We need a pocket talking panda robot for our toy brand, for children of three and up, sold at about 25 dollars in toy shops. A touch on the forehead should start a tune, or repeat what the child has just said in a silly voice, with the eyes lit. A parent must be able to shut it up. The child poses head, arms, hands and legs by hand, and they stay put. If I hold it by the feet and tip it level, nothing should flop. It also has to stand on its own feet on a desk that slopes 5 degrees.

Keep it under 130 mm tall. It should feel solid when a parent picks it up, so between 90 and 150 g, without the box. It has to pass ASTM F963, including the 67 N pull on a hand, a foot or the head. I want at least 20 minutes of non-stop noise per charge, and it must still wake after six months in a warehouse on half a charge. Run it at 3.7 V like the rest of our range, so our battery safety file covers it. It charges from the micro-B lead we already pack, whose plug grip is up to 10.6 x 8.5 mm.

We're planning 100,000 a year and can pay about 7 dollars each at the factory gate, tooling included over two years. A contract toy factory will build it. They have the usual spread: spraying and pad printing, sewing, presses for plastics, blow moulding, metal casting, stamping, a toolroom and board assembly, with suppliers nearby for springs, turned parts, rubber, magnets, batteries and fasteners. Tell me what you'd build and where it's weakest.

**Design reasoning**

## What the brief asks of the structure

Three load cases size the figure:

- **67 N pull** on a paw, boot or head, passing through every joint up to the torso.
- **Held level by the boots.** I load the joints with a head of 32 g, a torso of 42 g and two arms of 7 g. These are estimates.
- **Standing on a 5 degree slope** under a large head.

The mass aim is 110 g. With every boss and socket counted it may reach 126 g.

## Where the weight and the electrics go

| Choice | Taken | Alternative | Why the alternative loses |
|---|---|---|---|
| Torso and boots | zinc, 0.8 mm walls | ABS, 1.4 mm walls | About 80 cm² of shell weighs 42 g in zinc and 12 g in ABS. The 110 g aimed at would fall to about 80 g, under the 90 g floor |
| Electrics | all in the head | cell and board in the torso | Leads to lamps, touch pad and microphone would cross a neck that turns all round, and would wring off |
| Holding a pose | squeezed rubber | tight plastic sockets | If mouldings scatter by 0.05 mm, a 0.1 mm interference varies by half. The same scatter changes a rubber squeeze of 0.25 to 0.4 mm by a fifth at most |
| Leg | a ball at each end of a short link | hinges at hip and ankle | Two balls let the sole lie flat with the thigh forward or outward |

Zinc low down also helps the figure stand. I estimate the centre of mass 50 mm up, so a 5 degree slope moves it 50 × tan 5° = 4.4 mm. The metal sole reaches 11.6 mm from the knee toward the toe and about 15.6 mm toward the heel. That counts from a centre over the knees; the deeper chest and raised arms bring it forward, by an amount I have yet to work out.

## Joints that never need adjusting

Every seam closes and every screw seats, so nobody on the line sets friction by feel. Standard O-rings of 1.5 mm cord do the braking. They cost less than special springs, and only the arm's outward swing needs a punched rubber pad.

| Joint | Needed when held level, N mm | Friction expected, N mm |
|---|---|---|
| Neck | 0.032 kg × 9.81 × 12 mm = 4 | about 30 |
| Shoulder swing | 0.007 × 9.81 × 20 = 1.4 | about 19 |
| Hip, each | 0.088 × 9.81 × 31 / 2 = 13 | about 100 |
| Knee, each | 0.089 × 9.81 × 41 / 2 = 18 | about 115 |

The right-hand column is to be measured. Hips and knees get 0.4 mm of nominal squeeze; elbows and wrists get 0.25 mm.

- **Neck:** an acetal post, keyed in the torso, carries a 9 mm ball with an O-ring in a groove round it. The head tilts 10 degrees each way.
- **Shoulder:** an acetal stud turns in the torso's seam. The arm swings out 40 degrees on the stud's 4.5 mm barrel.
- **Elbow:** a 12.4 mm ball behind a 9.6 mm notch, bending 60 degrees.
- **Wrist:** the paw's headed peg turns in the forearm's cuff.
- **Hip and knee:** a glass-filled nylon link with 6.6 mm balls, 9.7 mm apart. Zinc cheeks hold the hip ball through a plastic lining. Acetal liners hold the knee ball inside the boot.

## Following 67 N through the figure

- Neck shank, 4.6 mm with a core hole of about 2.5 mm: 67 / 11.7 mm² = 5.7 MPa.
- Shoulder journal, 5 mm: with the arm at its inner stop the pull runs 4 mm outside the barrel, so 67 × 10 mm / 12.3 mm³ = 54 MPa, over four fifths of acetal's yield of about 65 MPa. The core holes across it are still to be reckoned in.
- Wrist peg, 5 mm and cored: 67 / 13.9 mm² = 5 MPa.
- Thigh shank, 3.4 mm: 67 / 9.1 mm² = 7.4 MPa.
- Elbow: the socket overlaps the ball by 1.4 mm on each side of the notch. I expect it to let go near 88 N.

Of these, the shoulder stud has the thinnest margin. I expect lasting damage to its inner flange at about 81 N, and its journal is no stronger.

In a straight pull the neck and thigh shanks stay far below yield. Pulls across them, the sockets at neck, hip and knee, and the PVC peg, whose grade isn't set, must be worked out before release.

## Pieces, materials and tools

At 100,000 a year, moulds and casting dies pay for themselves. Shells split front and back, or inner and outer, so each half draws square to its seam.

| Pieces | Material | Process and what it asks |
|---|---|---|
| Head shells, forearms, shoulder blocks, board carrier, hip blocks, button caps | white ABS | injection moulding; draft, even walls |
| Ear rims, side pods, eye patches, nose, chest trim, shoulder caps, forearm discs, toe caps | black ABS | injection moulding, so no colour edges to mask |
| Shoulder studs, elbow links, knee liners, neck post | acetal | injection moulding; gates kept off rubbing faces |
| Thigh links | PA6-GF30 | injection moulding; gated on a flat on the ball |
| Paws | PVC | injection moulding, two slides at the peg |
| Light guides, chest lens | polystyrene | injection moulding |
| Torso and boot halves | zinc | hot-chamber die casting, tumbled, painted |
| Main board | FR4, two layers, 1 mm | etched and placed |
| Swing pads, cell tape | NBR, foam | cut on steel-rule dies |

Price decides the symmetry. Two like hip block halves make a pair, the thigh link goes in either way up, and one shape each of stud, block, cap, elbow link, disc and toe cap serves both sides. Forearms, paws and boots stay handed.

## One board behind the face

The board stands upright, 5.5 mm behind the head's seam. Lamps face the eyes; the switches and USB socket face the back of the head. Two of its four screws stand beside the socket to take the plug's push and pull. A carrier in front holds the cell and keeps each lamp's light in its own tube.

The cell is a protected 3.7 V, 150 mAh pouch of 25 × 15 × 5 mm. At an unbroken 0.4 A peak it lasts 150 / 400 h = 22 minutes. The off button leaves the controller in standby at about 10 µA, so half a charge lasts 75 / 0.01 = 7,500 h, or ten months. This saves a switch in the cell's lead.

Bought parts are the cell, a 20 mm speaker, a 6 mm microphone, copper touch foil, two tact switches, connectors, 12 O-rings and 21 thread-forming screws. All leads stay inside the head. Those from the face have slack coiled in the crown, so they plug in while the face stands 45 mm off.

## Building it and getting back in

1. Fit eyes, nose, ear rims, foil and microphone to the face.
2. Fit speaker, buttons, board and carrier to the rear shell. Add the side pods and neck post, then close the head with four screws.
3. Build the arms and legs around their rings.
4. Fit the chest trim and lens to the torso front and lay it face down in a nest. Add one hip block half, the hip rings, the legs, the other half, then arms and head. Close the back with three screws.

To change a cell, take out the four head screws. The torso stays shut.

## Check against the brief

| Target | Result | Verdict |
|---|---|---|
| Under 130 mm | 118 mm upright; an ear reaches about 121 mm with the head tilted | met |
| 90 to 150 g | 110 g aimed at, perhaps 126 g | to be weighed |
| 67 N pull | stud near 80 N, elbow near 88 N; cross pulls and three sockets have no sum yet | not shown; to be worked out, then tested |
| Holds its pose when level | expected friction is over five times the need at the joints listed, about twice at a relaxed knee; shoulder turn, elbow and wrist lack a sum | to be worked out for those three; to be tested |
| Stands on 5 degrees | 4.4 mm shift, plus a forward offset with no sum yet, against 11.6 mm at the toe | to be worked out, then tested |
| 20 minutes of sound | 22 minutes at peak draw, new cell | to be tested, since a cell gives less at so high a draw |
| Six months on half a charge | ten months of standby draw, less the cell's own leakage | to be tested |
| Tune, echo, lit eyes, a way to silence it | touch foil, microphone, speaker, two lamps and a power button | to be tested |
| Rest of ASTM F963 | drops, small parts, sound level, cell safety | to be tested |
| 3.7 V | one cell | met |
| Plug grip 10.6 × 8.5 mm | recess 11.2 × 9.2 mm | met |
| 7 dollars | shared tools, standard rings, one board and no wired joints serve it | not costed; parts, labour and tools spread over 200,000 figures must be priced first |

**Weak spots, still open:** the stud flange is small because a 5 mm rubber ring has to stretch over it. If the pull damages the stud, its journal, flange and ring must all grow. Rubber relaxes, so a knee with the thinnest cord may drop to about 40 N mm, still twice its need. Zinc adds paint and masking to six castings.

design.py (build123d, millimetres) builds the pieces and their assembly, and ends with product, the parts list, where each made piece names the folder of its shop programs. Its other words: bodies: what moves as one, the first standing still; joins: how the copies of a body hold; joints: a tree, each at 0 in the pose drawn; cables: drawn only; order: each copy with the way it comes from, and how far; show: about six seconds of the product at work; yearly: how many are made in a year; spec: the ratings, loads, sizes and flows of such a product; drives: what moves each axis; tools: tool points with their payload. Part 1 of 2:

FILE: design.py
"""Talking panda robot: a hand-posed figure with a zinc torso and boots, and all its electrics in the head."""

import math
from functools import cache

from build123d import *


# ---- Fits and screws
DRAFT = 1
PLAY = 0.15  # a side, between moulded or cast pieces
GLUE = 0.05  # under a cemented face
SNUG = 0.05  # a side, at dowels, spigots and liners
RUNNING = 0.03  # a side, round a ball or barrel
LEAD_IN = 0.35  # at dowels, and where a seam closes over a rubber ring
SPIGOT, SPIGOT_RADIUS = 1.2, 1.8  # how far a zinc screw boss enters its mate
SPIGOT_SLOT = 0.1  # each way, at two of the torso's three spigots
DOWEL = (0.7, 1.4)  # radius, length
BIG_SCREW = (2, 8)  # head and torso
SMALL_SCREW = (1.7, 8)  # arms and board
LONG_SCREW = (1.7, 10)  # boots
PILOT, ZINC_PILOT, CLEAR, WELL = 0.4, 0.45, 0.6, 1.06  # radii of pilots, clearance hole and head well, in screw diameters

# ---- Friction. Every seam closes and every screw seats; squeezed rubber (NBR, 70 Shore A, dry) keeps each pose.
CORD = 1.5  # of all O-rings
O_RING, SMALL_RING, NECK_RING = 5, 3, 6.5  # bores: shoulders, neck post and wrists; elbows, hips and knees; neck ball
O_RING_FITTED = 1.2  # behind the flanges of studs and neck post
LIGHT_SQUEEZE, FIRM_SQUEEZE = 0.25, 0.4  # neck, elbows and wrists; hips and knees
RING_GROOVE = 1.8  # width
SWING_PAD, PAD_SQUEEZE = (3, 1.5), 0.35  # diameter, thickness

# ---- Head: origin at eye level, in the seam
HEAD = (  # z, half width, depth in front, depth behind, fullness, snout
    (-15.3, 4, 3.5, 3.5, 2, 0), (-15.1, 11, 9.5, 9.5, 2.2, 0), (-14.2, 17, 15.2, 15, 2.4, 0.3), (-11.6, 21.6, 19.4, 18.8, 2.4, 1.1),
    (-7, 24.4, 21.5, 20.8, 2.45, 1.7), (0, 25.8, 22, 21.5, 2.5, 0.8), (6, 25.8, 21.7, 21.3, 2.5, 0.1), (12, 24.3, 20.2, 20, 2.5, 0),
    (18, 21.2, 17.2, 17.4, 2.45, 0), (23, 16.6, 13.2, 13.6, 2.35, 0), (27, 9.8, 7.6, 8, 2.15, 0), (28.6, 2.5, 2, 2, 2, 0))
SNOUT_WIDTH = 7.5
HEAD_WALL = 1.4
LIP_HEIGHT, LIP_OUTER, LIP_INNER = 0.8, 0.75, 1.35
CROWN_LINE = ((11.3, -1, 26.4), (11.6, -6, 25.2), (10.9, -12, 21.4), (8.6, -15.7, 18.1), (4.8, -17.8, 16.1))
CROWN_TIP = (0, -18.3, 15.5)
FACE_LINES = (((8.3, -15.9, 17.8), (10.2, -17.8, 14.4), (11.2, -19.3, 10.4)), ((13.5, -19.5, -5.8), (13.4, -17.6, -10.2), (13, -13.6, -13.4)),
              ((19.7, -16.1, 0.5), (23.2, -12, 0.4), (24.3, -9.6, 0.3)))
EYE = ([(9.7, 10.2), (13.6, 9.4), (17.2, 6.5), (19.3, 2.6), (19.3, -1.8), (17, -4.8), (13.6, -5.6), (10, -4.7), (7.1, -2), (5.6, 2), (5.5, 5.7), (6.8, 9)],)
EYE_SINK = 0.4
EYE_BACK, EYE_FLANGE = 2.5, 1
IRIS, PUPIL, GLINT = (10.6, 1.8, 4.6, 5.1), (9.7, 1.9, 3.7, 3.8), (8.8, 2.4, 2, 2.1)  # x, z, half width, half height
IRIS_ENDS = 7
NOSE = ([(0, 2.6), (1.4, 2.55), (2.9, 2.2), (4, 0.9), (3, -1.1), (1.2, -2.7), (0, -3), (-1.2, -2.7), (-3, -1.1), (-4, 0.9), (-2.9, 2.2), (-1.4, 2.55)],)
NOSE_Z, NOSE_SEAT, NOSE_HEIGHT, NOSE_PEG = -5.1, 22.2, 3.3, 1.2
MOUTH_Z, MOUTH_SMILE, MOUTH, MOUTH_SLOT = -12, 0.6, (3.3, 2), (2.4, 1)  # half length, height
EAR_AT, EAR_ANGLE, EAR_RADIUS, EAR_HALF = (22, 20), 40, 8.4, 3.3
RIM_RADIUS, RIM_WIDTH, RIM_HEIGHT, RIM_LEG = 6.8, 2.3, 1.3, 2
RIM_PEG, RIM_PEGS = 0.6, ((RIM_RADIUS, 0), (0, RIM_RADIUS), (0, -RIM_RADIUS))
POD_AT, POD_TILT, POD_RADIUS, POD_SPOKES = (24.6, -0.4), 6, 8.8, 6
POD_NECK, POD_FLAT = 5, 4.4
HEAD_SCREWS = ((15.5, 16), (13, -9.4))
HEAD_SEAT = 2
FACE_BOSS, REAR_BOSS, BOSS_TAPER = 2.1, 3.1, 30  # radii at the head's screws; degrees at the ends of the upper rear bosses
NECK_Z, NECK_BALL, NECK_SHANK = -9.5, 4.5, 2.3
NECK_PAD_Z = -12.3
NECK_TILT = 10

BOARD_Y, BOARD_THICK = 5.5, 1
BOARD_SIDE = ((9.7, -8.3), (9.7, -5.5), (19.6, -5.5), (19.6, 12), (11.3, 12), (11.3, 22))
BOARD = (*BOARD_SIDE, *((-x, z) for x, z in BOARD_SIDE[::-1]))
BOARD_SCREW, USB_SCREW = (17.2, 7.7), (7.4, -6.1)  # the lower two stand beside the USB socket and take the plug's push and pull
BOARD_HOLE, BOARD_CORNER = 2, 1
BUTTON_AT, BUTTON_RADIUS, BUTTON_STOP, BUTTON_TRAVEL = (14.5, -0.5), 2.8, 14.5, 0.25
BUTTON_FREE, BUTTON_FLANGE = 0.5, 1  # the flange stands off the shell, so that no tolerance holds a switch down
SWITCH_SIDE, SWITCH_BODY, SWITCH_HEIGHT, SWITCH_STEM = 6, 3.6, 13, 1.75  # 6 x 6 x 13 tact switch
USB_Z, USB_SHELL, USB_HEIGHT = -4.2, (8, 2.9), 5  # upright USB micro-B receptacle, Wuerth 614105150721
USB_OPENING, USB_RELIEF = (8.8, 3.7), (11.2, 9.2)  # round the receptacle, and for the largest grip of a USB micro-B plug, 10.6 x 8.5
SPEAKER_Z, SPEAKER_Y, SPEAKER_RADIUS, SPEAKER_THICK = 12, 12.2, 10, 3.4
GRILLE_PITCH, GRILLE_HOLE = 3.2, 0.75
MIC_Y, MIC_Z, MIC_RADIUS, MIC_THICK = -15.6, -9.2, 3, 2.7
LAMP_AT = (9.3, 2)
CARRIER_Y, CARRIER_WALL, CARRIER_FRONT, CARRIER_SEAT = 2, 1, -13, 4
TUBE_AT, TUBE_RADIUS, SHELF_Z = (10.2, 1.6), 5.1, 7.4
CELL, TAPE, TAPE_CORNER, CELL_Y = (25, 15, 5), (20, 10, 1), 1, -7
CELL_GUARD, CELL_ROOM = (2, 3), 0.5  # length and height of the protection board on the pouch's end; free at each end of the pack
FOIL = (7.5, 16.5, 24.5)  # half width, bottom, top
SOCKET_Z, SOCKET_HEIGHT, SOCKET_DEPTH, PLUG_HEIGHT = 18.4, 4.25, 2.9, 2  # JST SH
LEAD = 0.6
COIL_AT = (4.4, -8.6)  # the slack of the face's leads lies in the crown
SOCKETS = {"cell": (-7, 3), "face": (0.2, 3), "speaker": (7, 2)}  # x, ways

# ---- Torso: origin at the waist, in the seam
TORSO = (  # z, half width, depth in front, depth behind, fullness, snout
    (-15.5, 3, 3, 2.5, 2, 0), (-15.2, 8, 7.5, 6, 2.2, 0), (-14.2, 12.8, 12, 9.5, 2.4, 0), (-12, 16.1, 15.4, 12, 2.6, 0), (-8, 18.2, 17.4, 13.4, 2.7, 0),
    (-3, 18.9, 18.1, 14, 2.75, 0), (3, 18.6, 17.7, 14, 2.75, 0), (9, 17.8, 16.3, 13.6, 2.7, 0), (14, 16.8, 14.2, 12.6, 2.6, 0),
    (18, 15.4, 11.3, 10.6, 2.5, 0), (20.8, 12.5, 8.1, 8, 2.3, 0), (22.2, 8, 5.2, 5.2, 2.1, 0), (22.6, 3, 2, 2, 2, 0))
ZINC_WALL = 0.8
YOKE = ([(5.5, 10), (5.3, 14.4), (6.6, 17.4), (8, 20), (8.8, 24)], [(-8.8, 24), (-8, 20), (-6.6, 17.4), (-5.3, 14.4), (-5.5, 10)])
YOKE_RISE = 0.55
YOKE_BACK = 17  # where it ends on the back
YOKE_TICKS, YOKE_TICK = ((3.8, 16.9), (4.4, 18), (5, 19)), (0.9, 0.5)  # inner ends; length, width
COLLAR_PLATE, COLLAR_SINK = ((-2.2, 17.2), (2.2, 17.2), (3.7, 20.9), (-3.7, 20.9)), 0.25
BREAST = ([(9.6, 18.6), (7.9, 15.8), (7.4, 13.2), (8.6, 11.4), (11.6, 10.1), (14.4, 9.7), (14.7, 12.6), (12.9, 16.8)],)
BAND = ([(6.9, 9.3), (11, 7.7), (15.2, 6.8), (20, 7)], [(20, 0), (15.5, 0.7), (10.3, 3.1), (5.4, 6.1)])
BAND_SINK, BAND_BACK, BAND_RIBS = 0.3, 1.35, (7.7, 9.8, 11.9)
LENS_Z, LENS_TILT, LENS_RADIUS, LENS_SEAT, BEZEL_Y = 10.7, 19, 3.8, 12.1, -17
STUD_AT = (6, 2.3)
BELLY_LINE, BELLY_TIP = ((13.6, -14.4, 0.4), (12, -15.8, -1.7), (9.7, -16.8, -4.6), (6.3, -17, -8), (3.4, -16.6, -9.6)), (0, -16.6, -10)
BELLY_SLOT, BELLY_DIMPLE = (4.6, -12.1, 1.7), (11.4, -12)  # half length, z, height
TORSO_TOP, PLATFORM, COLLAR = 23.3, 7, 4.4
TORSO_CEILING, POST_JOURNAL, POST_FLAT = 21.2, 2.8, 2.3
TORSO_SCREW, HIP_SCREW_Z, TORSO_SEAT = (7.2, 12.6), -9.3, 2.8
HEAD_Z = 40  # the head's origin above the torso's

# ---- Arms: origin at the shoulder's pivot, x outward, z up the arm
SHOULDER_AT, SHOULDER_RISE, SHOULDER_SWING = (21.1, 15.2), 9, 40
STUD_BARREL, STUD_HALF, STUD_WEB, STUD_TAPER = 2.25, 2.4, 1.1, 11
STUD_JOURNAL, STUD_FLANGE = O_RING / 2, 4
STUD_EAR = 1.6  # how far an ear stands out of each end of the barrel
RING_FACE, RING_RADIUS, DISH_RADIUS = 4.3, 6.2, 5
DISH_FLOOR, BEARING_END = 6, 7.5
SHOULDER = (  # z, inner side, outer side, half depth, fullness
    (-10, -2.1, 9.5, 6.1, 2.6), (-9.4, -2.9, 10.3, 6.9, 2.6), (-7.6, -3.3, 10.7, 7.3, 2.6), (-4, -3.5, 10.9, 7.6, 2.6), (-1, -3.4, 10.5, 7.4, 2.7),
    (1.8, -3.3, 9.6, 6.9, 2.7), (4.1, -2.8, 7.9, 5.7, 2.6), (5.8, -1.5, 5.3, 3.7, 2.3), (6.4, 0.6, 3, 1.2, 2))
BLOCK_STEP, CAP_EDGE, CAP_CORNER, CAP_SINK = -4, -0.5, 2.6, 0.2
ARM_AXIS, ELBOW_Z, ELBOW_BALL, LINK_RADIUS = 4, -15.5, 6.2, 4.5
BLOCK_FLOOR, BLOCK_WALL, PAD_X = -8.3, 1.7, -0.2
CAP_RIB = (0.8, 1.5, 5)  # half width, depth at the block's outer wall, depth at the boss
ELBOW_CORE, ELBOW_RING_TILT = 2.8, 17
GATE_FLAT = 0.12  # on the elbow's ball, so that the gate's scar can't rub
LINK_TOP, LINK_SEAT, LINK_PEG, LINK_PEG_AT = -9.6, -11.2, 0.7, 2.9
ELBOW_BEND = 60
FOREARM = (  # origin at the elbow: z, inner side, outer side, half depth, fullness
    (-12, -8.9, 9.2, 9.1, 2), (-8, -9.3, 9.8, 9.6, 2), (-4, -9.1, 9.8, 9.4, 2), (0, -8.2, 9, 8.6, 2), (3, -6.9, 7.6, 7.2, 2), (6, -4.6, 5.2, 4.9, 2))
CUFF_Z = -10.8
ARM_WALL, CUFF_WALL = 1.6, 3
FOREARM_TRIM = ((-13, CUFF_Z), (14, CUFF_Z), (14, 5.4), (4, 4.4), (-4.3, 3.3), (-7.1, -1.9), (-13, -7.6))
FOREARM_LINE = ((7.4, -6.2, -5.4), (6.4, -7.4, -7.6), (4.8, -7.9, -10))
DISC_AT, DISC_TILT, DISC_RADIUS, DISC_BOSS = (9.4, -2.2), 18, 5, 6
DISC_NECK, DISC_HEAD, DISC_FLAT, DISC_WALL = 1.8, 2.6, 1.3, 1.1
FOREARM_SCREW, FOREARM_SEAT, FOREARM_PIN = (5.6, -6.7), 3, (7.1, -9.2)  # one of each on either side of the ball
PAW_RADIUS, PAW_DOME = 8.6, 3.8
WRIST_JOURNAL, WRIST_HEAD = O_RING / 2, 3.6
FINGERS, THUMB = ((3, -4.9), (4.5, 0), (3, 4.9)), (-4.3, -2.6)
FINGER_RADIUS, KNUCKLE, CLAW, THUMB_SHORT = 2.8, 5.9, 3.8, 1.6

# ---- Legs; the boot's origin is on the sole under the knee, x toward the heel
HIP_AT = (12, -15.4)
HOUSING_AT, HOUSING_RISE, HOUSING = (12.2, -15), 20, (5.5, 6.6)  # the cheeks round a hip: radius, half length
HIP_SLOT = ((-3.5, -6.5), (4.5, -6.5), (2.35, -1), (2.3, 1), (-2.3, 1), (-2.1, -3))  # about the ball, x outward
BRIDGE_THICK, BRIDGE_EYE, HIP_CROWN = 2.4, 3.3, (3.9, 5)  # crown over the ball: radius, height
THIGH, THIGH_BALL, THIGH_SHANK = 9.7, 3.3, 1.7
THIGH_FLAT = 0.3  # at the back of each ball; the knee's keeps the gate's scar off liner and ring
HIP_SPREAD, HIP_PITCH, KNEE_TILT = 20, 60, 30
KNEE_Z = 24.3
LINER, LINER_TOP, LINER_FOOT = 4.3, 1.7, -2
LINER_PEG, LINER_PEG_Z, LINER_PEG_END, LINER_TAB = 1, -0.7, 5.1, 0.6
LINER_RISE = 0.12  # the knee's O-ring lifts the liners so far in their seat, and its pocket lies as much higher
BOOT = (  # z, toe, heel, half width, fullness at the toe, at the heel
    (-2, -15.2, 15.4, 10.1, 2.1, 3.5), (1.8, -15.8, 15.8, 10.2, 2.1, 3.5), (4.4, -15.1, 15.6, 10.1, 2.1, 3.5), (7, -13.4, 15.1, 9.8, 2.2, 3.5), (11.2, -11.2, 14, 9.2, 2.35, 3.3),
    (16.2, -9.7, 11.8, 8.3, 2.45, 3), (22.2, -7.9, 8.8, 7, 2.4, 2.8), (26.2, -5.9, 6.8, 5.8, 2.3, 2.7), (29, -4, 5, 4.8, 2.2, 2.6))
TOE_AT, TOE_LEAN, TOE_WALL = -11.6, 17, -10.5
BOOT_TRIM = ((TOE_AT, 0), (18, 0), (18, 9), (12.2, 11), [(10.2, 16.8), (6.5, 17.4), (2.6, 18.9), (-1.5, 22), (-3.5, 24.6), (-4.8, 26.2)], (-9, 26.8),
             (TOE_AT - 14 * math.tan(math.radians(TOE_LEAN)), 14))
CHEEK_AT, CHEEK_RADIUS, CHEEK_FACE = (1.6, 21.6), 5.2, 6.5
INSTEP = ((-20, -1), [(-6, -1), (-7.4, 4.6), (-9, 8.4), (-10.6, 10.8)], (-20, 11.4))
SHIN_PAD, SHIN_FRAME = (6.6, 5.8, 18.6), 0.7  # width, height, z; the groove round it
BOOT_SLOTS = (((-4.2, 16.1), (-1, 13.5)), ((-7.3, 12.8), (-4.2, 10.1)))
HEEL_LINE = ((5.4, -7.9, 16.6), (6.2, -9, 12), (5.9, -9.8, 6.4))
BOOT_SCREWS = ((2.9, 18.6), (5.6, 4.5))
BOOT_SEAT, BOOT_PIN = 5.7, (5.1, 21.3)
TOE = ((-1.8, 6.3, 3, 2.3), (0.8, 7, 4.4, 2.3), (2.8, 6.9, 4.2, 2.3), (4.7, 6.1, 3.1, 2.3), (6.2, 4.5, 1.8, 2.2), (7, 2.3, 0.7, 2.1))  # z, half width, depth, fullness
TOE_GROOVES = ((-3.4, 0.9), (0, 0.4), (3.4, 0.9))  # place, width
TOE_PARTING, TONGUE_Z, TONGUE_NECK, TONGUE_HEAD = 1.5, (1.1, 4.4), 4.5, (5.9, 1.6)  # half widths, and the head's thickness

# ---- The pose, in degrees
NECK_POSE = (0, 4, 21)  # nod, lean, turn
ARM_POSE = {1: (30, 14, 36, 66), -1: (100, 10, 21, -50)}  # side: forward, outward, elbow, wrist
LEG_POSE = {1: (0, 12, 0), -1: (12, 0, -3)}  # side: thigh back, thigh outward, boot's turn
ELBOW_TWIST, ELBOW_SQUARE = {1: 8, -1: 32}, {1: 8, -1: 0}


# ---- Sculpted bodies
def sides(rows, column):
    return tuple((z, -w, w, (a, b)[column], n, n, snout * (1 - column)) for z, w, a, b, n, snout in rows)


def plain(rows):
    return tuple((*r[:5], r[-1], 0) for r in rows)


FACE_FORM, SKULL_FORM = sides(HEAD, 0), sides(HEAD, 1)
CHEST_FORM, BACK_FORM = sides(TORSO, 0), sides(TORSO, 1)
SHOULDER_FORM, FOREARM_FORM, BOOT_FORM = plain(SHOULDER), plain(FOREARM), plain(BOOT)
TOE_FORM = plain((z, -w, w, d, n) for z, w, d, n in TOE)


def slope(degrees):
    return math.tan(math.radians(degrees))


@cache
def guide(form):
    """The row at any fraction of the way along smooth curves through the rows of a form."""
    steps = [math.hypot(b[0] - a[0], max(abs(v - u) for u, v in zip(a[1:3], b[1:3]))) for a, b in zip(form, form[1:])]
    stations = [sum(steps[:k]) / sum(steps) for k in range(len(form))]
    curves = [Edge.make_spline([Vector(r[0], r[i], r[i + 1]) for r in form], parameters=stations) for i in (1, 3, 5)]
    curves = [c.geom_adaptor() for c in curves]
    return lambda t: (curves[0].Value(t).X(), *(v for c in curves for v in c.Value(t).Coord()[1:]))


def form_point(form, t, angle):
    z, x0, x1, depth, full0, full1, snout = guide(form)(t)
    c, s = math.cos(angle), math.sin(angle)
    full = full1 if c > 0 else full0
    r = (abs(c) ** full + abs(s) ** full) ** (-1 / full)
    x = (x0 + x1) / 2 + (x1 - x0) / 2 * r * c
    return Vector(x, -(depth + snout * math.exp(-(x / SNOUT_WIDTH) ** 2)) * r * s, z)


def rings(form, inset, angles, count=16):
    """The sections of a form as rings of points, set in by inset; the first and the last are flat."""
    for k in range(count):
        t, ring = k / (count - 1), []
        for a in angles:
            along = form_point(form, min(t + 0.01, 1), a) - form_point(form, max(t - 0.01, 0), a)
            around = form_point(form, t, a + 0.05) - form_point(form, t, a - 0.05)
            ring.append(form_point(form, t, a) - along.cross(around).normalized() * inset)
        yield [Vector(p.X, p.Y, sum(q.Z for q in ring) / len(ring)) for p in ring] if k in (0, count - 1) else ring


@cache
def skin(form, inset=0):
    """The half body on the -Y side of its seam, leaning in from the seam for draft."""
    steps = 18 if form == FACE_FORM else 12
    middle = (form[0][0] + form[-1][0]) / 2
    lean = slope(1.5 * DRAFT) / (middle - form[0][0])
    wires = []
    for ring in rings(form, inset, [math.pi * k / steps for k in range(-1, steps + 2)]):
        ring = [Vector(p.X * (1 + lean * p.Y), p.Y, p.Z + (p.Z - middle) * lean * p.Y) for p in ring]
        wires.append(Wire([Edge.make_spline(ring, parameters=list(range(len(ring)))), Edge.make_line(ring[-1], ring[0])]))
    return Solid.make_loft(wires).cut(box(-60, 60, 0, 30, -60, 60)).solid()


@cache
def barrel(form, inset=0):
    """The whole body of a form that has no seam."""
    angles = [math.pi * (k / 10 + 1) for k in range(20)]
    return Solid.make_loft([Wire([Edge.make_spline(ring, periodic=True, parameters=list(range(21)))]) for ring in rings(form, inset, angles)])


def curved_face(form):
    return max((f for f in skin(form).faces() if f.geom_type != GeomType.PLANE), key=lambda f: f.area)


def on_skin(form, x, z, inset=0):
    """The point of a skin in front of (x, z), and its normal."""
    return skin(form, inset).find_intersection_points(Axis((x, -40, z), (0, 1, 0)))[0]


def panel_line(form, points, width=1.2, depth=0.3):
    """The cutter of a round-bottomed line that follows a skin."""
    face, radius = curved_face(form), (width**2 / 4 + depth**2) / (2 * depth)
    rough = Edge.make_spline([Vector(p) for p in points])
    spots = [face.closest_points(rough @ (k / (2 * len(points))))[0] for k in range(2 * len(points) + 1)]
    path = Edge.make_spline([p + face.normal_at(p) * (radius - depth) for p in spots])
    return Solid.sweep(Face(Wire.make_circle(radius, Plane(path @ 0, z_dir=path % 0))), Wire([path]))


def bevelled(form, outline, under, over):
    """A prism along Y whose side slopes where it passes a skin. under, over: (inset, growth of the outline) at the two ends of the slope."""
    loops = []
    for inset, growth in (under, over):
        edge = profile(grown(outline, growth), Plane.XZ).edge()
        loops.append([on_skin(form, p.X, p.Z, inset)[0] for p in (edge @ (k / 24) for k in range(24))])
    loops = [[Vector(p.X, -2, p.Z) for p in loops[0]], *loops, [Vector(p.X, -30, p.Z) for p in loops[1]]]
    return Solid.make_loft([Wire([Edge.make_spline(loop, periodic=True, parameters=list(range(25)))]) for loop in loops], ruled=True)


# ---- Plain features. An outline is a row of corners; a list within it is a smooth run, and one list alone a closed curve.
def profile(outline, plane=Plane.XY):
    runs = [item if isinstance(item, list) else [item] for item in outline]
    with BuildSketch(plane) as sketch:
        with BuildLine():
            for run, following in zip(runs, runs[1:] + runs[:1]):
                if len(run) > 1:
                    Spline(*run, periodic=len(runs) == 1)
                if len(runs) > 1:
                    Line(run[-1], following[0])
        make_face()
    return sketch.sketch


def grown(outline, by):
    points = [Vector(p) for item in outline for p in (item if isinstance(item, list) else [item])]
    turn = math.copysign(1, sum(a.cross(b).Z for a, b in zip(points, points[1:] + points[:1])))
    moved = []
    for before, p, after in zip(points[-1:] + points, points, points[1:] + points[:1]):
        u, v = ((b - a).normalized().cross(Vector(0, 0, turn)) for a, b in ((before, p), (p, after)))
        q = p + (u + v) * (by / (1 + u.dot(v)))
        moved.append((q.X, q.Y))
    return tuple([moved.pop(0) for _ in item] if isinstance(item, list) else moved.pop(0) for item in outline)


def rectangle(x0, x1, z0, z1):
    return (x0, z0), (x1, z0), (x1, z1), (x0, z1)


def oval(x, z, a, b):
    return ([(x + a * math.cos(k * math.pi / 6), z + b * math.sin(k * math.pi / 6)) for k in range(12)],)


def box(x0, x1, y0, y1, z0, z1):
    return Solid.make_box(x1 - x0, y1 - y0, z1 - z0, Plane((x0, y0, z0)))


def prism(outline, y0, y1, growth=0, draft=0):
    """An outline (x, z) drawn along Y; it widens from y0 to y1 by the draft."""
    first = profile(grown(outline, growth), Plane.XZ.offset(-y0))
    with BuildPart() as feature:
        if draft:
            loft([first, profile(grown(outline, growth + abs(y1 - y0) * slope(draft)), Plane.XZ.offset(-y1))], ruled=True)
        else:
            extrude(first, amount=abs(y1 - y0), dir=(0, y1 - y0, 0))
    return feature.solid()


def post(x, z, y0, y1, radius, draft=0):
    """A round boss or hole along Y; it widens from y0 to y1 by the draft."""
    plane, length = Plane((x, y0, z), x_dir=(1, 0, 0), z_dir=(0, y1 - y0, 0)), abs(y1 - y0)
    return Solid.make_cone(radius, radius + length * slope(draft), length, plane) if draft else Solid.make_cylinder(radius, length, plane)


def turned(outline, plane=Plane.XY):
    """An outline (radius, height) turned about the plane's normal."""
    with BuildPart() as feature:
        revolve(profile(outline, Plane.XZ))
    return feature.solid().moved(plane.location)


def ball(x, y, z, radius):
    return Solid.make_sphere(radius, Plane((x, y, z), x_dir=(0, 1, 0), z_dir=(0, 0, 1)))


def sideways(at, rise):
    """A plane at (x, z) in the seam that looks outward along +X and rises by an angle; its x axis is +Y."""
    return Plane((at[0], 0, at[1]), x_dir=(0, 1, 0), z_dir=(math.cos(math.radians(rise)), 0, math.sin(math.radians(rise))))


def slot(a, b, width, y0, y1, sag=0):
    """A round-ended slot from a to b (x, z), drawn along Y; its middle hangs by sag."""
    start, end = Vector(a[0], y0, a[1]), Vector(b[0], y0, b[1])
    path = Edge.make_three_point_arc(start, (start + end) / 2 - Vector(0, 0, sag), end) if sag else Edge.make_line(start, end)
    side = [(path % t).cross(Vector(0, width / 2, 0)) for t in (0, 0.5, 1)]
    left, right = ([path @ t + s * way for t, s in zip((0, 0.5, 1), side)] for way in (1, -1))
    edges = [Edge.make_three_point_arc(*run) if sag else Edge.make_line(run[0], run[2]) for run in (left, right)]
    edges += [Edge.make_three_point_arc(left[k], path @ t + path % t * (t - 0.5) * width, right[k]) for k, t in ((0, 0), (2, 1))]
    return Solid.extrude(Face(Wire(edges)), (0, y1 - y0, 0))


def both(*shapes):
    """Features of the left side, and their twins on the right."""
    return [twin for shape in shapes for twin in (shape, shape.mirror(Plane.YZ))]


def pairs(*places):
    return [(side * x, z) for x, z in places for side in (1, -1)]


def pilot_hole(x, z, y, depth, screw, pilot=PILOT):
    """The hole that a screw forms its thread in, from y toward -Y, with a lead-in."""
    r = pilot * screw[0]
    return turned(((0, -0.5), (r + 0.3, -0.5), (r + 0.3, 0), (r, 0.3), (r - depth * slope(DRAFT / 2), depth), (0, depth)), Plane((x, y, z), z_dir=(0, -1, 0)))


def screw_well(x, z, seat, screw, end=0.5):
    """The clearance hole up to y = -seat and the head's well beyond it."""
    clear, well = CLEAR * screw[0], WELL * screw[0]
    return turned(((0, -end), (clear, -end), (clear + seat * slope(DRAFT), seat), (well, seat), (well + 24 * slope(DRAFT), seat + 24), (0, seat + 24)), Plane((x, 0, z), z_dir=(0, -1, 0)))


def lead_in(outline):
    """The ramp at the seam that squeezes a rubber ring into its room, an outline (x, z)."""
    return prism(outline, 0, -1.4, LEAD_IN, -30)


def dowel(x, z, radius, length, root=-0.5):
    """A pin or spigot that stands out of the seam, chamfered at its end."""
    outline = (0, root), (radius + (length - root) * slope(DRAFT * 0.6), root), (radius, length - LEAD_IN), (radius - LEAD_IN / 2, length), (0, length)
    return turned(outline, Plane((x, 0, z), z_dir=(0, 1, 0)))


def dowel_hole(x, z, y, radius, depth):
    """The hole for a pin or spigot, from y toward -Y."""
    r = radius + SNUG
    mouth = r + depth * slope(DRAFT)
    return turned(((0, -0.5), (mouth + LEAD_IN / 2, -0.5), (mouth + LEAD_IN / 2, 0), (mouth, LEAD_IN), (r, depth), (0, depth)), Plane((x, y, z), z_dir=(0, -1, 0)))


def spigot_slot(x, z, y, toward):
    """The hole for a spigot at (x, z), from y toward -Y, drawn out along the line to a round one at toward."""
    r = SPIGOT_RADIUS + SNUG
    mouth, plane = r + SPIGOT * slope(DRAFT), Plane((x, y, z), x_dir=(toward[0] - x, 0, toward[1] - z), z_dir=(0, -1, 0))
    with BuildPart() as feature:
        for depth, half in ((-0.5, mouth + LEAD_IN / 2), (0, mouth + LEAD_IN / 2), (LEAD_IN, mouth), (SPIGOT, r)):
            with BuildSketch(plane.offset(depth)):
                SlotCenterToCenter(2 * SPIGOT_SLOT, 2 * half)
        loft(ruled=True)
    return feature.solid()


def ring_on_ball(radius, squeeze):
    """A small O-ring that presses on a ball: how far its middle lies from the ball's, and the radius and the floor of its pocket."""
    mean, reach = (SMALL_RING + CORD) / 2, radius + (CORD - squeeze) / 2
    height = math.sqrt(reach**2 - mean**2)
    return height, mean + (CORD - squeeze * mean / reach) / 2, height + (CORD - squeeze * height / reach) / 2


def hollow(room, *kept):
    """The room inside a shell, less the bosses and ribs that stand in it."""
    for feature in kept:
        room = room.cut(feature)
    return room


def flipped(piece, plane):
    with BuildPart() as twin:
        add(piece)
        mirror(about=plane, mode=Mode.REPLACE)
    return twin.part


# ---- Head. Both shells are built with their outside toward -Y.
EAR_PLANE = Plane((EAR_AT[0], 0, EAR_AT[1]), x_dir=sideways(EAR_AT, EAR_ANGLE).z_dir, z_dir=(0, -1, 0))
POD_PLANE = sideways(POD_AT, -POD_TILT)
CONE = slope(1.5 * DRAFT)


def horseshoe(radius, leg):
    """A half disc toward +X on two straight legs."""
    with BuildSketch(mode=Mode.PRIVATE) as sketch:
        with BuildLine():
            Polyline((0, radius), (-leg, radius), (-leg, -radius), (0, -radius))
            ThreePointArc((0, -radius), (radius, 0), (0, radius))
        make_face()
    return sketch.sketch


@cache
def ear(dished):
    with BuildPart() as half:
        extrude(horseshoe(EAR_RADIUS, 7), amount=EAR_HALF, taper=2 * DRAFT)
        fillet(half.faces().sort_by(Axis.Z)[-1].edges(), 0.3 if dished else 2)
        extrude(horseshoe(RIM_RADIUS - 1.7, 0.7), amount=1.1, taper=2 * DRAFT, mode=Mode.SUBTRACT)
        if dished:
            extrude(Pos(Z=EAR_HALF) * horseshoe(RIM_RADIUS - RIM_WIDTH / 2 - 0.1, 6), amount=-0.8, taper=40, mode=Mode.SUBTRACT)
            with Locations(*((x, y, EAR_HALF) for x, y in RIM_PEGS)):
                Hole(RIM_PEG + PLAY, 1.5)
    return half.solid().moved(EAR_PLANE.location)


def pod_flat(depth):
    """All that lies outside the pod's seat, or outside a face that much deeper."""
    return turned(((0, -depth), (22, -depth - 22 * CONE), (22, 6), (0, 6)), POD_PLANE)


def pod_hole():
    hole = turned(((0, -2.2), (POD_NECK + PLAY, -2.2), (POD_NECK + PLAY, 0.5), (0, 0.5)), POD_PLANE)
    return hole & box(-9, 9, -POD_FLAT - PLAY - GLUE, POD_FLAT + PLAY + GLUE, -9, 9).moved(POD_PLANE.location)


def neck_mouth():
    return turned(((0, -16), (6, -16), (5.4, -14.2), (2.9, -12.7), (0, -12.7)), Plane(Plane.XY.origin, x_dir=(0, 1, 0), z_dir=(0, 0, 1)))


def neck_seat(top):
    """A pad on the floor and two ribs, whose ends take the neck's ball and squeeze its O-ring."""
    gap, rib = MIC_RADIUS + 0.3, 2.4
    corners = ((-7.5, -17), (7.5, -17), (7.5, NECK_PAD_Z - 0.3), (gap + rib, NECK_PAD_Z - 0.3), (gap + rib, top), (gap, top), (gap, NECK_PAD_Z - 0.3))
    return prism(corners + tuple((-x, z) for x, z in corners[:1:-1]), 1, -25, draft=DRAFT * 0.8)


def seam_strip(outer, inner, y0, y1):
    """The band of the head's seam between two insets, clear of the pods and the neck."""
    ring = [skin(SKULL_FORM, inset).faces().filter_by(Plane.XZ)[0] for inset in (outer, inner)]
    band = Solid.extrude(ring[0].cut(ring[1]).face().moved(Pos(Y=y0)), (0, y1 - y0, 0))
    short = 2 * outer
    return band.cut(box(-40, 40, -3, 3, -8.5 - short, 11.5 + short), box(-7 - short, 7 + short, -3, 3, -20, 0))


def neck_socket():
    r = NECK_BALL + RUNNING
    return ball(0, 0, NECK_Z, r).fuse(lead_in(rectangle(-r, r, NECK_Z - CORD, NECK_Z + CORD)))


def head_half(form, dished, *bosses):
    with BuildPart() as shell:
        add(skin(form))
        add(both(pod_flat(0)), mode=Mode.SUBTRACT)
        add(both(ear(dished)))
        add(hollow(skin(form, HEAD_WALL), *both(pod_flat(HEAD_WALL)), *bosses), mode=Mode.SUBTRACT)
        add([*both(pod_hole()), neck_mouth()], mode=Mode.SUBTRACT)
        add(neck_socket(), mode=Mode.SUBTRACT)
    return shell.part


def eye_window():
    return bevelled(FACE_FORM, EYE, (0.65, PLAY), (-0.25, 1.25))


def mouth(size, y):
    return slot((-size[0], MOUTH_Z + MOUTH_SMILE / 2), (size[0], MOUTH_Z + MOUTH_SMILE / 2), size[1], -26, y, MOUTH_SMILE)


def nose_seat():
    return prism(NOSE, -NOSE_SEAT, -26, PLAY).moved(Pos(Z=NOSE_Z)).fuse(post(0, NOSE_Z, -19.5, -23, NOSE_PEG + PLAY, DRAFT))


def make_face_shell():
    bosses = [post(x, z, 1, -25, FACE_BOSS, DRAFT * 0.6) for x, z in pairs(*HEAD_SCREWS)]
    nose_pad = post(0, NOSE_Z, -NOSE_SEAT + 1.6, -25, 4.6)
    mic_stop = prism(rectangle(-3.6, 3.6, -13, MIC_Z + 3.2), MIC_Y - GLUE, -25).cut(post(0, MIC_Z - 0.8, -15, -26, 2.2, -DRAFT))
    with BuildPart() as shell:
        add(head_half(FACE_FORM, True, *bosses, neck_seat(NECK_Z + 3), nose_pad, mic_stop))
        add(seam_strip(LIP_OUTER - PLAY, HEAD_WALL + 0.3, 0.5, -LIP_HEIGHT - PLAY), mode=Mode.SUBTRACT)
        add([pilot_hole(x, z, 0, -on_skin(FACE_FORM, x, z, HEAD_WALL)[0].Y - 1.2, BIG_SCREW) for x, z in pairs(*HEAD_SCREWS)], mode=Mode.SUBTRACT)
        add(both(eye_window()), mode=Mode.SUBTRACT)
        add(panel_line(FACE_FORM, (*CROWN_LINE, CROWN_TIP, *((-x, y, z) for x, y, z in CROWN_LINE[::-1]))), mode=Mode.SUBTRACT)
        add(both(*(panel_line(FACE_FORM, line, 1.3, 0.27) for line in FACE_LINES)), mode=Mode.SUBTRACT)
        add(nose_seat(), mode=Mode.SUBTRACT)
        add(mouth(MOUTH, -12).cut(skin(FACE_FORM, 0.5)), mode=Mode.SUBTRACT)
        add(mouth(MOUTH_SLOT, MIC_Y - 0.8), mode=Mode.SUBTRACT)
    return shell.part


def usb_relief():
    mouth_y = -BOARD_Y - BOARD_THICK - USB_HEIGHT
    (a, b), (c, d) = ((w / 2, h / 2) for w, h in (USB_RELIEF, USB_OPENING))
    return prism(rectangle(-a, a, USB_Z - b, USB_Z + b), mouth_y, -25, draft=DRAFT).fuse(prism(rectangle(-c, c, USB_Z - d, USB_Z + d), mouth_y + 0.6, mouth_y - 1))


def usb_funnel():
    """It leads the receptacle into its window as the board goes in."""
    c, d = (size / 2 for size in USB_OPENING)
    y = -BOARD_Y - BOARD_THICK - USB_HEIGHT + 0.6
    return prism(rectangle(-c, c, USB_Z - d, USB_Z + d), y, y + 1, draft=35)


def grille():
    """Sound holes: one in the middle and two rings round it."""
    places = [(0, 0)] + [(ring * GRILLE_PITCH * math.cos(k * math.pi / 3 / ring), ring * GRILLE_PITCH * math.sin(k * math.pi / 3 / ring)) for ring in (1, 2) for k in range(6 * ring)]
    return [post(x, SPEAKER_Z + z, -SPEAKER_Y - 0.8, -25, GRILLE_HOLE) for x, z in places]


def button_holes():
    return [post(x, z, -BUTTON_STOP + 1, -25, BUTTON_RADIUS + 2 * PLAY, DRAFT) for x, z in pairs(BUTTON_AT)]


def head_wells():
    return [screw_well(x, z, HEAD_SEAT, BIG_SCREW) for x, z in pairs(*HEAD_SCREWS)]


def tapered_boss(x, z):
    """It narrows to the face's boss at the seam, and leaves the cell room to swell."""
    return post(x, z, 1, -25, REAR_BOSS, DRAFT) & post(x, z, 1, -25, FACE_BOSS - slope(BOSS_TAPER), BOSS_TAPER)


def make_rear_shell():
    board_back = -BOARD_Y - BOARD_THICK
    bosses = [tapered_boss(x, z) for x, z in pairs(HEAD_SCREWS[0])]
    bosses += [post(x, z, 1, -25, REAR_BOSS, DRAFT) for x, z in pairs(HEAD_SCREWS[1])]
    bosses += [prism(rectangle(x - 2, x + 2, z - 7, z), 1, -25, draft=DRAFT) for x, z in pairs(HEAD_SCREWS[1])]
    bosses += [post(x, z, board_back, -25, 1.8, DRAFT) for x, z in pairs(BOARD_SCREW, USB_SCREW)]
    bosses += [post(x, z, -BUTTON_STOP, -25, BUTTON_RADIUS + 1.4, DRAFT) for x, z in pairs(BUTTON_AT)]
    a, b = USB_RELIEF[0] / 2 + 1.2, USB_RELIEF[1] / 2 + 1.2
    tunnel = prism(rectangle(-a, a, USB_Z - b, USB_Z + b), board_back - USB_HEIGHT + 1.2, -25, draft=DRAFT)
    r = SPEAKER_RADIUS
    seat = turned(((r + PLAY, -1.5), (r + 1.1, -1.5), (r + 1.3, 12), (r - 1.2, 12), (r - 1, 0), (r + PLAY, 0)), Plane((0, -SPEAKER_Y, SPEAKER_Z), z_dir=(0, -1, 0)))
    with BuildPart() as shell:
        add(head_half(SKULL_FORM, False, *bosses, neck_seat(NECK_Z + 1), tunnel, seat))
        add(seam_strip(LIP_OUTER, LIP_INNER, 0, LIP_HEIGHT))
        add(head_wells(), mode=Mode.SUBTRACT)
        add([pilot_hole(x, z, board_back, 7.6, SMALL_SCREW) for x, z in pairs(BOARD_SCREW, USB_SCREW)], mode=Mode.SUBTRACT)
        add([*button_holes(), usb_relief(), usb_funnel()], mode=Mode.SUBTRACT)
        add(grille(), mode=Mode.SUBTRACT)
    return shell.part


def make_ear_rim():
    with BuildPart() as rim:
        with BuildSketch():
            add(horseshoe(RIM_RADIUS + RIM_WIDTH / 2, RIM_LEG))
            add(horseshoe(RIM_RADIUS - RIM_WIDTH / 2, RIM_LEG + 1), mode=Mode.SUBTRACT)
        extrude(amount=RIM_HEIGHT)
        fillet(rim.faces().sort_by(Axis.Z)[-1].edges(), 0.85)
        with BuildSketch(), Locations(*RIM_PEGS):
            Circle(RIM_PEG)
        extrude(amount=-1.2)
    return rim.part


def make_side_pod():
    r, n, inner = POD_RADIUS, POD_NECK, -HEAD_WALL - PLAY
    dome = [(r, 0.4), (r - 0.2, 1.2), (r - 0.9, 1.9), (r - 2, 2.2)], (r - 2.3, 1.8), [(r - 2.7, 2.3), (5, 2.6), (3.6, 2.8)], (3.2, 2.4), (2.7, 2.4), [(2.3, 3), (1.2, 3.25), (0, 3.3)]
    root = (0, 1.2), (n - 1.5, 1.1), (n - 1.4, inner - 1.2), (n + 1.2, inner - 1.2), (n + 1.2, inner - (n + 1.2) * CONE), (n, inner - n * CONE), (n, 0), (r, 0.06)
    with BuildPart() as pod:
        revolve(profile(dome + root, Plane.XZ))
        with Locations((0, 0, (inner - GLUE) / 2)), GridLocations(1, 2 * POD_FLAT + 2, 1, 2):
            Box(8, 2, 2 * GLUE - inner, mode=Mode.SUBTRACT)
        with Locations((0, 0, 2.2)), PolarLocations(4.9, POD_SPOKES, start_angle=30):
            Box(3.6, 0.6, 2, align=(Align.CENTER, Align.CENTER, Align.MIN), mode=Mode.SUBTRACT)
        with Locations((-r, 0, 0.2)):
            Cone(0.8, 0.5, 1, align=(Align.CENTER, Align.CENTER, Align.MIN))
    return pod.part


def eye_lights(play, ends):
    """The crescent of the iris and the glint, as prisms along Y."""
    crescent = prism(oval(*IRIS), -12, -26, play).cut(prism(oval(*PUPIL), -11, -27, -play), box(0, ends, -27, -11, -9, 12))
    return [crescent, prism(oval(*GLINT), -12, -26, play)]


def eye_flange():
    return prism(EYE, -8, -26, EYE_FLANGE)


def guide_flange():
    return prism(oval(*IRIS), -12, -26, 0.9)


@cache
def make_eye_patch_left():
    """The opaque mask that keeps the lamp's light to the iris and the glint."""
    with BuildPart() as patch:
        add(eye_flange() & skin(FACE_FORM, HEAD_WALL + GLUE))
        add(prism(EYE, -7, -26) & skin(FACE_FORM, EYE_SINK))
        add(skin(FACE_FORM, EYE_BACK), mode=Mode.SUBTRACT)
        add(eye_lights(GLUE, IRIS_ENDS), mode=Mode.SUBTRACT)
    return patch.part


def make_eye_patch_right():
    return flipped(make_eye_patch_left(), Plane.YZ)


@cache
def make_light_guide_left():
    with BuildPart() as light:
        add(guide_flange() & skin(FACE_FORM, EYE_BACK + GLUE))
        add([window & skin(FACE_FORM, EYE_SINK) for window in eye_lights(GLUE - PLAY, IRIS_ENDS + 0.8)])  # blunt tips
        add(skin(FACE_FORM, EYE_BACK + 1), mode=Mode.SUBTRACT)
    return light.part


def make_light_guide_right():
    return flipped(make_light_guide_left(), Plane.YZ)


def make_nose():
    with BuildPart() as nose:
        for height, size in ((0, 1), (0.3, 0.98), (0.58, 0.88), (0.8, 0.68), (0.94, 0.4), (1, 0.12)):
            with BuildSketch(Plane.XZ.offset(height * NOSE_HEIGHT)):
                add(profile(([(x * size, z * size + 0.5 * (1 - size)) for x, z in NOSE[0]],)))
        loft()
        with BuildSketch(Plane.XZ):
            Circle(NOSE_PEG)
        extrude(amount=-2.4)
        chamfer(nose.faces().sort_by(Axis.Y)[-1].edges(), 0.3)
    return nose.part


def make_neck_post():
    """In the torso's frame: flange, O-ring seat, keyed journal, collar, shank, and a ball with a groove for its O-ring."""
    top, under, centre, seat = TORSO_TOP - 0.05, TORSO_CEILING - O_RING_FITTED, HEAD_Z + NECK_Z, O_RING / 2
    root = (0, under - 1.3), (COLLAR, under - 1.2), (COLLAR, under - 0.06), (seat, under), (seat, TORSO_CEILING), (POST_JOURNAL, TORSO_CEILING + 0.2)
    stem = (POST_JOURNAL, top), (COLLAR, top + 0.05), (COLLAR, top + 1.45), (NECK_SHANK, top + 2.95), (NECK_SHANK, centre), (0, centre)
    with BuildPart() as neck:
        revolve(profile(root + stem, Plane.XZ))
        with Locations((0, 0, centre)):
            Sphere(NECK_BALL)
        root, low, high = NECK_RING / 2, centre - RING_GROOVE / 2, centre + RING_GROOVE / 2
        revolve(profile(((root, low), (6, low - 0.08), (6, high + 0.08), (root, high)), Plane.XZ), mode=Mode.SUBTRACT)
        add([box(-4, 4, y, y + 2, TORSO_CEILING - PLAY, top - 0.001) for y in (POST_FLAT, -POST_FLAT - 2)], mode=Mode.SUBTRACT)
        revolve(profile(((0, under - 2), (1.35, under - 2), (1.15, centre + 5), (0, centre + 5)), Plane.XZ), mode=Mode.SUBTRACT)
    return neck.part

# ---- Inside the head; only the carrier and the touch foil are in the head's frame
def make_board_carrier():
    front, w = CARRIER_Y - CARRIER_WALL, (CELL[0] + CELL_GUARD[0]) / 2 + CELL_ROOM
    low, floor, rim, outer = SHELF_Z - 1.2, SHELF_Z - 0.12, SHELF_Z + 4, w + CARRIER_WALL
    sill = SHELF_Z + TAPE[2] + 1  # the wall is low at the end where the cell's leads leave
    cradle = ((-outer, low), (outer, low), (outer, rim), (w, rim), (w, floor), (-w, floor), (-w, sill), (-outer, sill))
    with BuildPart() as carrier:
        with BuildSketch(Plane.XZ.offset(-CARRIER_Y)):
            with Locations((0, 4)):
                RectangleRounded(2 * BOARD_SCREW[0] + 6.2, 16.4, 3)
        extrude(amount=CARRIER_WALL)
        add(prism(cradle, CARRIER_FRONT, front + 0.1, draft=DRAFT * 0.6))
        add([post(x, z, CARRIER_FRONT + 0.5, front + 0.1, TUBE_RADIUS, DRAFT * 0.6) for x, z in pairs(TUBE_AT)])
        add([post(x, z, BOARD_Y, front + 0.1, 2.7, DRAFT) for x, z in pairs(BOARD_SCREW)])
        add([post(x, z, CARRIER_Y + 1, CARRIER_FRONT - 1, TUBE_RADIUS - CARRIER_WALL - 0.15, DRAFT * 0.6) for x, z in pairs(TUBE_AT)], mode=Mode.SUBTRACT)
        add(carrier_wells(), mode=Mode.SUBTRACT)
    return carrier.part


def carrier_wells():
    return [screw_well(x, z, BOARD_Y - CARRIER_SEAT, SMALL_SCREW).moved(Pos(Y=BOARD_Y)) & box(-30, 30, 0, 9, -30, 30) for x, z in pairs(BOARD_SCREW)]


def make_button_cap():
    r, floor = BUTTON_RADIUS, BOARD_Y + BOARD_THICK + SWITCH_HEIGHT - BUTTON_STOP
    bore, base = SWITCH_STEM + PLAY, -BUTTON_FREE - BUTTON_FLANGE
    seat = (0, floor), (bore - 0.05, floor), (bore + 0.05, base + 0.3), (bore + 0.3, base)
    crown = (r + 0.9, base), (r + 0.9, -BUTTON_FREE), (r, -BUTTON_FREE), [(r - 0.1, floor + 0.5), (r - 0.5, floor + 1), (r - 1.5, floor + 1.25), (0, floor + 1.3)]
    with BuildPart() as cap:
        revolve(profile(seat + crown, Plane.XZ))
    return cap.part


def make_main_board():
    with BuildPart() as board:
        with BuildSketch() as sketch:
            Polygon(*BOARD, align=None)
            fillet(sketch.vertices(), BOARD_CORNER)
            with Locations(*pairs(BOARD_SCREW, USB_SCREW)):
                Circle(BOARD_HOLE / 2, mode=Mode.SUBTRACT)
        extrude(amount=BOARD_THICK)
    return board.part


def make_cell_tape():
    with BuildPart() as tape:
        with BuildSketch():
            RectangleRounded(*TAPE[:2], TAPE_CORNER)
        extrude(amount=TAPE[2])
    return tape.part


ON_BASE = (Align.CENTER, Align.CENTER, Align.MIN)


def make_cell():
    """The pack: a pouch, and the protection board under its tape at the -X end."""
    length, height = CELL_GUARD
    with BuildPart() as cell:
        with Locations((length / 2, 0, 0)):
            Box(*CELL, align=ON_BASE)
        with Locations((-CELL[0] / 2, 0, 0)):
            Box(length, CELL[1], height, align=ON_BASE)
        fillet(cell.edges().filter_by(Axis.X), 1)
    return cell.part


def make_speaker():
    r, t = SPEAKER_RADIUS, SPEAKER_THICK
    with BuildPart() as speaker:
        revolve(profile(((0, 0.5), (3.5, 0.9), (r - 1.2, 0.4), (r - 1.2, 0), (r, 0), (r, 1.6), (r - 3, 2), (5, 2), (5, t), (0, t)), Plane.XZ))
    return speaker.part


def make_microphone():
    with BuildPart() as capsule:
        Cylinder(MIC_RADIUS, MIC_THICK, align=ON_BASE)
        chamfer(capsule.edges().filter_by(GeomType.CIRCLE), 0.2)
    return capsule.part


def make_touch_foil():
    with BuildPart() as foil:
        add(box(-FOIL[0], FOIL[0], -25, -2, *FOIL[1:]) & skin(FACE_FORM, HEAD_WALL + 0.02))
        add(skin(FACE_FORM, HEAD_WALL + 0.14), mode=Mode.SUBTRACT)
    return foil.part


def make_switch_body():
    with BuildPart() as body:
        Box(SWITCH_SIDE, SWITCH_SIDE, SWITCH_BODY, align=ON_BASE)
        with Locations((0, 0, SWITCH_BODY)):
            Hole(SWITCH_STEM + 0.03, 2 + BUTTON_TRAVEL)
    return body.part


def make_switch_stem():
    with BuildPart() as stem:
        with Locations((0, 0, SWITCH_BODY - 2)):
            Cylinder(SWITCH_STEM, SWITCH_HEIGHT - SWITCH_BODY + 2, align=ON_BASE)
    return stem.part


def make_usb_socket():
    with BuildPart() as socket:
        with BuildSketch():
            RectangleRounded(*USB_SHELL, 0.7)
        extrude(amount=USB_HEIGHT)
        with BuildSketch(Plane.XY.offset(USB_HEIGHT)):
            RectangleRounded(6.9, 1.85, 0.4)  # USB micro-B
            Rectangle(5, 0.6, mode=Mode.SUBTRACT)
        extrude(amount=-3.5, mode=Mode.SUBTRACT)
    return socket.part


def make_wire_socket(ways):  # JST SH header with its keyed plug in it
    with BuildPart() as socket:
        Box(ways + 2, SOCKET_DEPTH, SOCKET_HEIGHT, align=ON_BASE)
        Box(ways + 1, SOCKET_DEPTH - 0.9, SOCKET_HEIGHT + PLUG_HEIGHT, align=ON_BASE)
    return socket.part


def make_o_ring(bore):  # a spring and a brake, not a seal; drawn unsqueezed
    with BuildPart() as ring:
        Torus((bore + CORD) / 2, CORD / 2)
    return ring.part


def make_screw(d, length):
    head, height = 0.95 * d, 0.83 * d
    with BuildPart() as screw:
        revolve(profile(((0, -length), (0.1 * d, -length), (d / 2, 0.8 * d - length), (d / 2, 0), (head, 0), (head, 0.55 * height), (0.65 * d, height), (0, height)), Plane.XZ))
        with Locations((0, 0, height)), PolarLocations(0, 2, angular_range=180):
            Box(1.1 * d, 0.25 * d, height, mode=Mode.SUBTRACT)
    return screw.part


# ---- Torso. Both halves are built with their outside toward -Y.
SHOULDER_PLANE = sideways(SHOULDER_AT, SHOULDER_RISE)
UPRIGHT = Plane((0, 0, 0), x_dir=(0, 1, 0), z_dir=(0, 0, 1))
BEZEL_PLANE = Plane((0, BEZEL_Y, LENS_Z), x_dir=(1, 0, 0), z_dir=(0, -math.cos(math.radians(LENS_TILT)), math.sin(math.radians(LENS_TILT))))


def stud_bearing():
    """The dish in the shoulder ring and the bore that the stud turns in."""
    j, floor = STUD_JOURNAL + PLAY, -DISH_FLOOR
    return turned(((0, -BEARING_END - 1), (j, -BEARING_END - 1), (j, floor), (DISH_RADIUS - 0.2, floor + (DISH_RADIUS - j) * CONE), (DISH_RADIUS + 0.1, 0.3 - RING_FACE), (0, 0.3 - RING_FACE)), SHOULDER_PLANE)


def neck_bore():
    return turned(((0, 19), (POST_JOURNAL + PLAY, 19), (POST_JOURNAL + PLAY, 24), (0, 24)), UPRIGHT) & box(-5, 5, -POST_FLAT - PLAY, POST_FLAT + PLAY, 18, 25)


def hip_slot(play=0):
    """The thigh's way, fore and aft through the cheeks."""
    return prism(HIP_SLOT, 1, -8, play, DRAFT).moved(Pos(HIP_AT[0], 0, HIP_AT[1]))


def hip_cheeks():
    radius, half = HOUSING
    with BuildPart() as cheeks:
        Sphere(radius)
        scale(by=(1, half / radius, 1))
    return cheeks.solid().moved(sideways(HOUSING_AT, HOUSING_RISE).location * Rot(X=90) * Rot(Y=90)).cut(hip_slot(0.1))


def hip_cup(play=0):
    """The outside of the hip block round one ball."""
    radius, height = (size + play for size in HIP_CROWN)
    crown = turned(((0, 0), (radius, 0), (radius, height - 0.6), (radius - 0.5, height - 0.1), (0, height)), UPRIGHT)
    return crown.fuse(ball(0, 0, 0, LINER + play)).moved(Pos(HIP_AT[0], 0, HIP_AT[1]))


def ring_ramps():
    """Lead-ins behind the shoulder bearings and under the ceiling."""
    shoulder = lead_in(rectangle(-BEARING_END - 2.4, -BEARING_END, -6, 4.3)).moved(Pos(SHOULDER_AT[0], 0, SHOULDER_AT[1]) * Rot(Y=-SHOULDER_RISE))
    return [*both(shoulder), lead_in(rectangle(-4.6, 4.6, TORSO_CEILING - 3, TORSO_CEILING))]


def yoke(form):
    return prism(YOKE, 1, -22, draft=-DRAFT) & skin(form, -YOKE_RISE)


def hip_ledge():
    """It braces the outer cheek, and bears the thrust of a leg on the hip block's crown."""
    (x, z), top = HIP_AT, HIP_CROWN[1]
    return prism(rectangle(x + 2, x + 9, z + top - 0.2, z + top + ZINC_WALL + SNUG), 1, -14, draft=DRAFT * 0.6)


def torso_half(form, relief, *bosses):
    ring = turned(((0, -9.5), (RING_RADIUS, -9.5), (RING_RADIUS, -RING_FACE - 0.6), (RING_RADIUS - 0.5, -RING_FACE - 0.1), (0, -RING_FACE)), SHOULDER_PLANE)
    platform = turned(((0, 19), (PLATFORM, 19), (PLATFORM, TORSO_TOP - 0.6), (PLATFORM - 0.5, TORSO_TOP - 0.15), (0, TORSO_TOP)), UPRIGHT)
    under = -DISH_RADIUS - ZINC_WALL
    backing = (-BEARING_END, 9), (-BEARING_END, -STUD_FLANGE - 0.4), (-DISH_FLOOR - 0.5, under), (0, under), (0, 9)
    bearing = prism(backing, 1, -20, draft=DRAFT).moved(Pos(SHOULDER_AT[0], 0, SHOULDER_AT[1]) * Rot(Y=-SHOULDER_RISE))
    ceiling = prism(rectangle(-PLATFORM, PLATFORM, TORSO_CEILING + 0.04, 26), 1, -12, draft=DRAFT)
    with BuildPart() as shell:
        add(skin(form))
        for feature in (*(shape & box(-30, 30, -30, 0, -30, 30) for shape in (*both(ring, hip_cheeks()), platform)), *relief):
            add(feature)
        add(hollow(skin(form, ZINC_WALL), *both(bearing, hip_ledge()), ceiling, *bosses), mode=Mode.SUBTRACT)
        add([*both(stud_bearing(), hip_cup(SNUG)), neck_bore()], mode=Mode.SUBTRACT)
        add(ring_ramps(), mode=Mode.SUBTRACT)
    return shell.part


def band_prism(growth):
    return prism(BAND, 1, -20, growth, DRAFT * 0.6)


def collar_prism(growth):
    return prism(COLLAR_PLATE, -3, -18, growth, DRAFT * 0.6)


def lens_hole():
    return post(0, LENS_Z, -LENS_SEAT + 1, -22, LENS_RADIUS + PLAY, DRAFT)


def torso_screws():
    """Each screw's place (x, z), and how far behind the seam the back's boss begins: the front's lowest boss passes through the hip block."""
    return [*((x, z, 0) for x, z in pairs(TORSO_SCREW)), (0, HIP_SCREW_Z, BRIDGE_THICK + SNUG)]


def make_torso_front():
    bezel = turned(((0, -3.2), (7.4, -3.2), (6.1, -0.7), (5.5, 0), (4.9, 0), (4.5, -0.4), (0, -0.4)), BEZEL_PLANE)
    breast = bevelled(CHEST_FORM, BREAST, (0.25, 0.5), (-0.8, -1.2)) & skin(CHEST_FORM, -0.5)
    spot, normal = on_skin(CHEST_FORM, *STUD_AT)
    stud = ball(*(spot - normal * 2.3), 3)
    backing = band_prism(0.9).cut(skin(CHEST_FORM, BAND_BACK + 0.7))
    bosses = [dowel(x, z, SPIGOT_RADIUS, y + SPIGOT, -22) for x, z, y in torso_screws()]
    collar_pad = collar_prism(0.8).cut(skin(CHEST_FORM, ZINC_WALL + COLLAR_SINK))
    lens_pad = post(0, LENS_Z, -LENS_SEAT, -22, LENS_RADIUS + 1.2, DRAFT)
    half, z, height = BELLY_SLOT
    x, low = BELLY_DIMPLE
    with BuildPart() as shell:
        add(torso_half(CHEST_FORM, [yoke(CHEST_FORM), bezel, *both(breast, stud)], *both(backing), collar_pad, lens_pad, *bosses))
        add([boss & box(-20, 20, 0, 9, -20, 20) for boss in bosses])
        add(both(band_prism(PLAY).cut(skin(CHEST_FORM, BAND_BACK))), mode=Mode.SUBTRACT)
        add(collar_prism(PLAY).cut(skin(CHEST_FORM, COLLAR_SINK)), mode=Mode.SUBTRACT)
        add(lens_hole(), mode=Mode.SUBTRACT)
        add(panel_line(CHEST_FORM, (*BELLY_LINE, BELLY_TIP, *((-x, y, z) for x, y, z in BELLY_LINE[::-1])), 1.2, 0.16), mode=Mode.SUBTRACT)
        recesses = [slot((-half, z), (half, z), height, -20, -8), *both(slot((x - 0.5, low), (x + 0.5, low + 0.2), 0.9, -20, -6))]
        add([recess.cut(skin(CHEST_FORM, 0.18)) for recess in recesses], mode=Mode.SUBTRACT)
        add(both(*(slot((u, v), (u + YOKE_TICK[0], v), YOKE_TICK[1], -20, -4).cut(skin(CHEST_FORM, 0.2 - YOKE_RISE)) for u, v in YOKE_TICKS)), mode=Mode.SUBTRACT)
        add([pilot_hole(x, z, y + SPIGOT, 10, BIG_SCREW, ZINC_PILOT) for x, z, y in torso_screws()], mode=Mode.SUBTRACT)
    return shell.part


def torso_wells():
    return [screw_well(x, z, y + TORSO_SEAT, BIG_SCREW, -y - SPIGOT) for x, z, y in torso_screws()]


def make_torso_back():
    bosses = [post(x, z, -y, -18, SPIGOT_RADIUS + 1, DRAFT) for x, z, y in torso_screws()]
    slots = [spigot_slot(x, z, -y, TORSO_SCREW) for x, z, y in torso_screws()[1:]]
    with BuildPart() as shell:
        add(torso_half(BACK_FORM, [yoke(BACK_FORM) & prism(rectangle(-12, 12, YOKE_BACK, 30), 2, -22, draft=-DRAFT)], *bosses))
        add([dowel_hole(*TORSO_SCREW, 0, SPIGOT_RADIUS, SPIGOT), *slots], mode=Mode.SUBTRACT)
        add(torso_wells(), mode=Mode.SUBTRACT)
    return shell.part


def lens_pocket():
    return post(0, LENS_Z, -LENS_SEAT + 2, -20, LENS_RADIUS - 1.1, -DRAFT) & turned(((0, -9), (7, -9), (7, -0.9), (0, -0.9)), BEZEL_PLANE)


def make_chest_lens():
    r = LENS_RADIUS
    with BuildPart() as lens:
        add(post(0, LENS_Z, -LENS_SEAT, -20, r, -DRAFT * 0.6) & turned(((0, -9), (7, -9), [(7, -3.6), (3.8, -0.2), (2, 0.6), (0, 0.9)]), BEZEL_PLANE))
        add(post(0, LENS_Z, -LENS_SEAT, -LENS_SEAT + 1, r + 0.9))
        add(lens_pocket(), mode=Mode.SUBTRACT)
    return lens.part
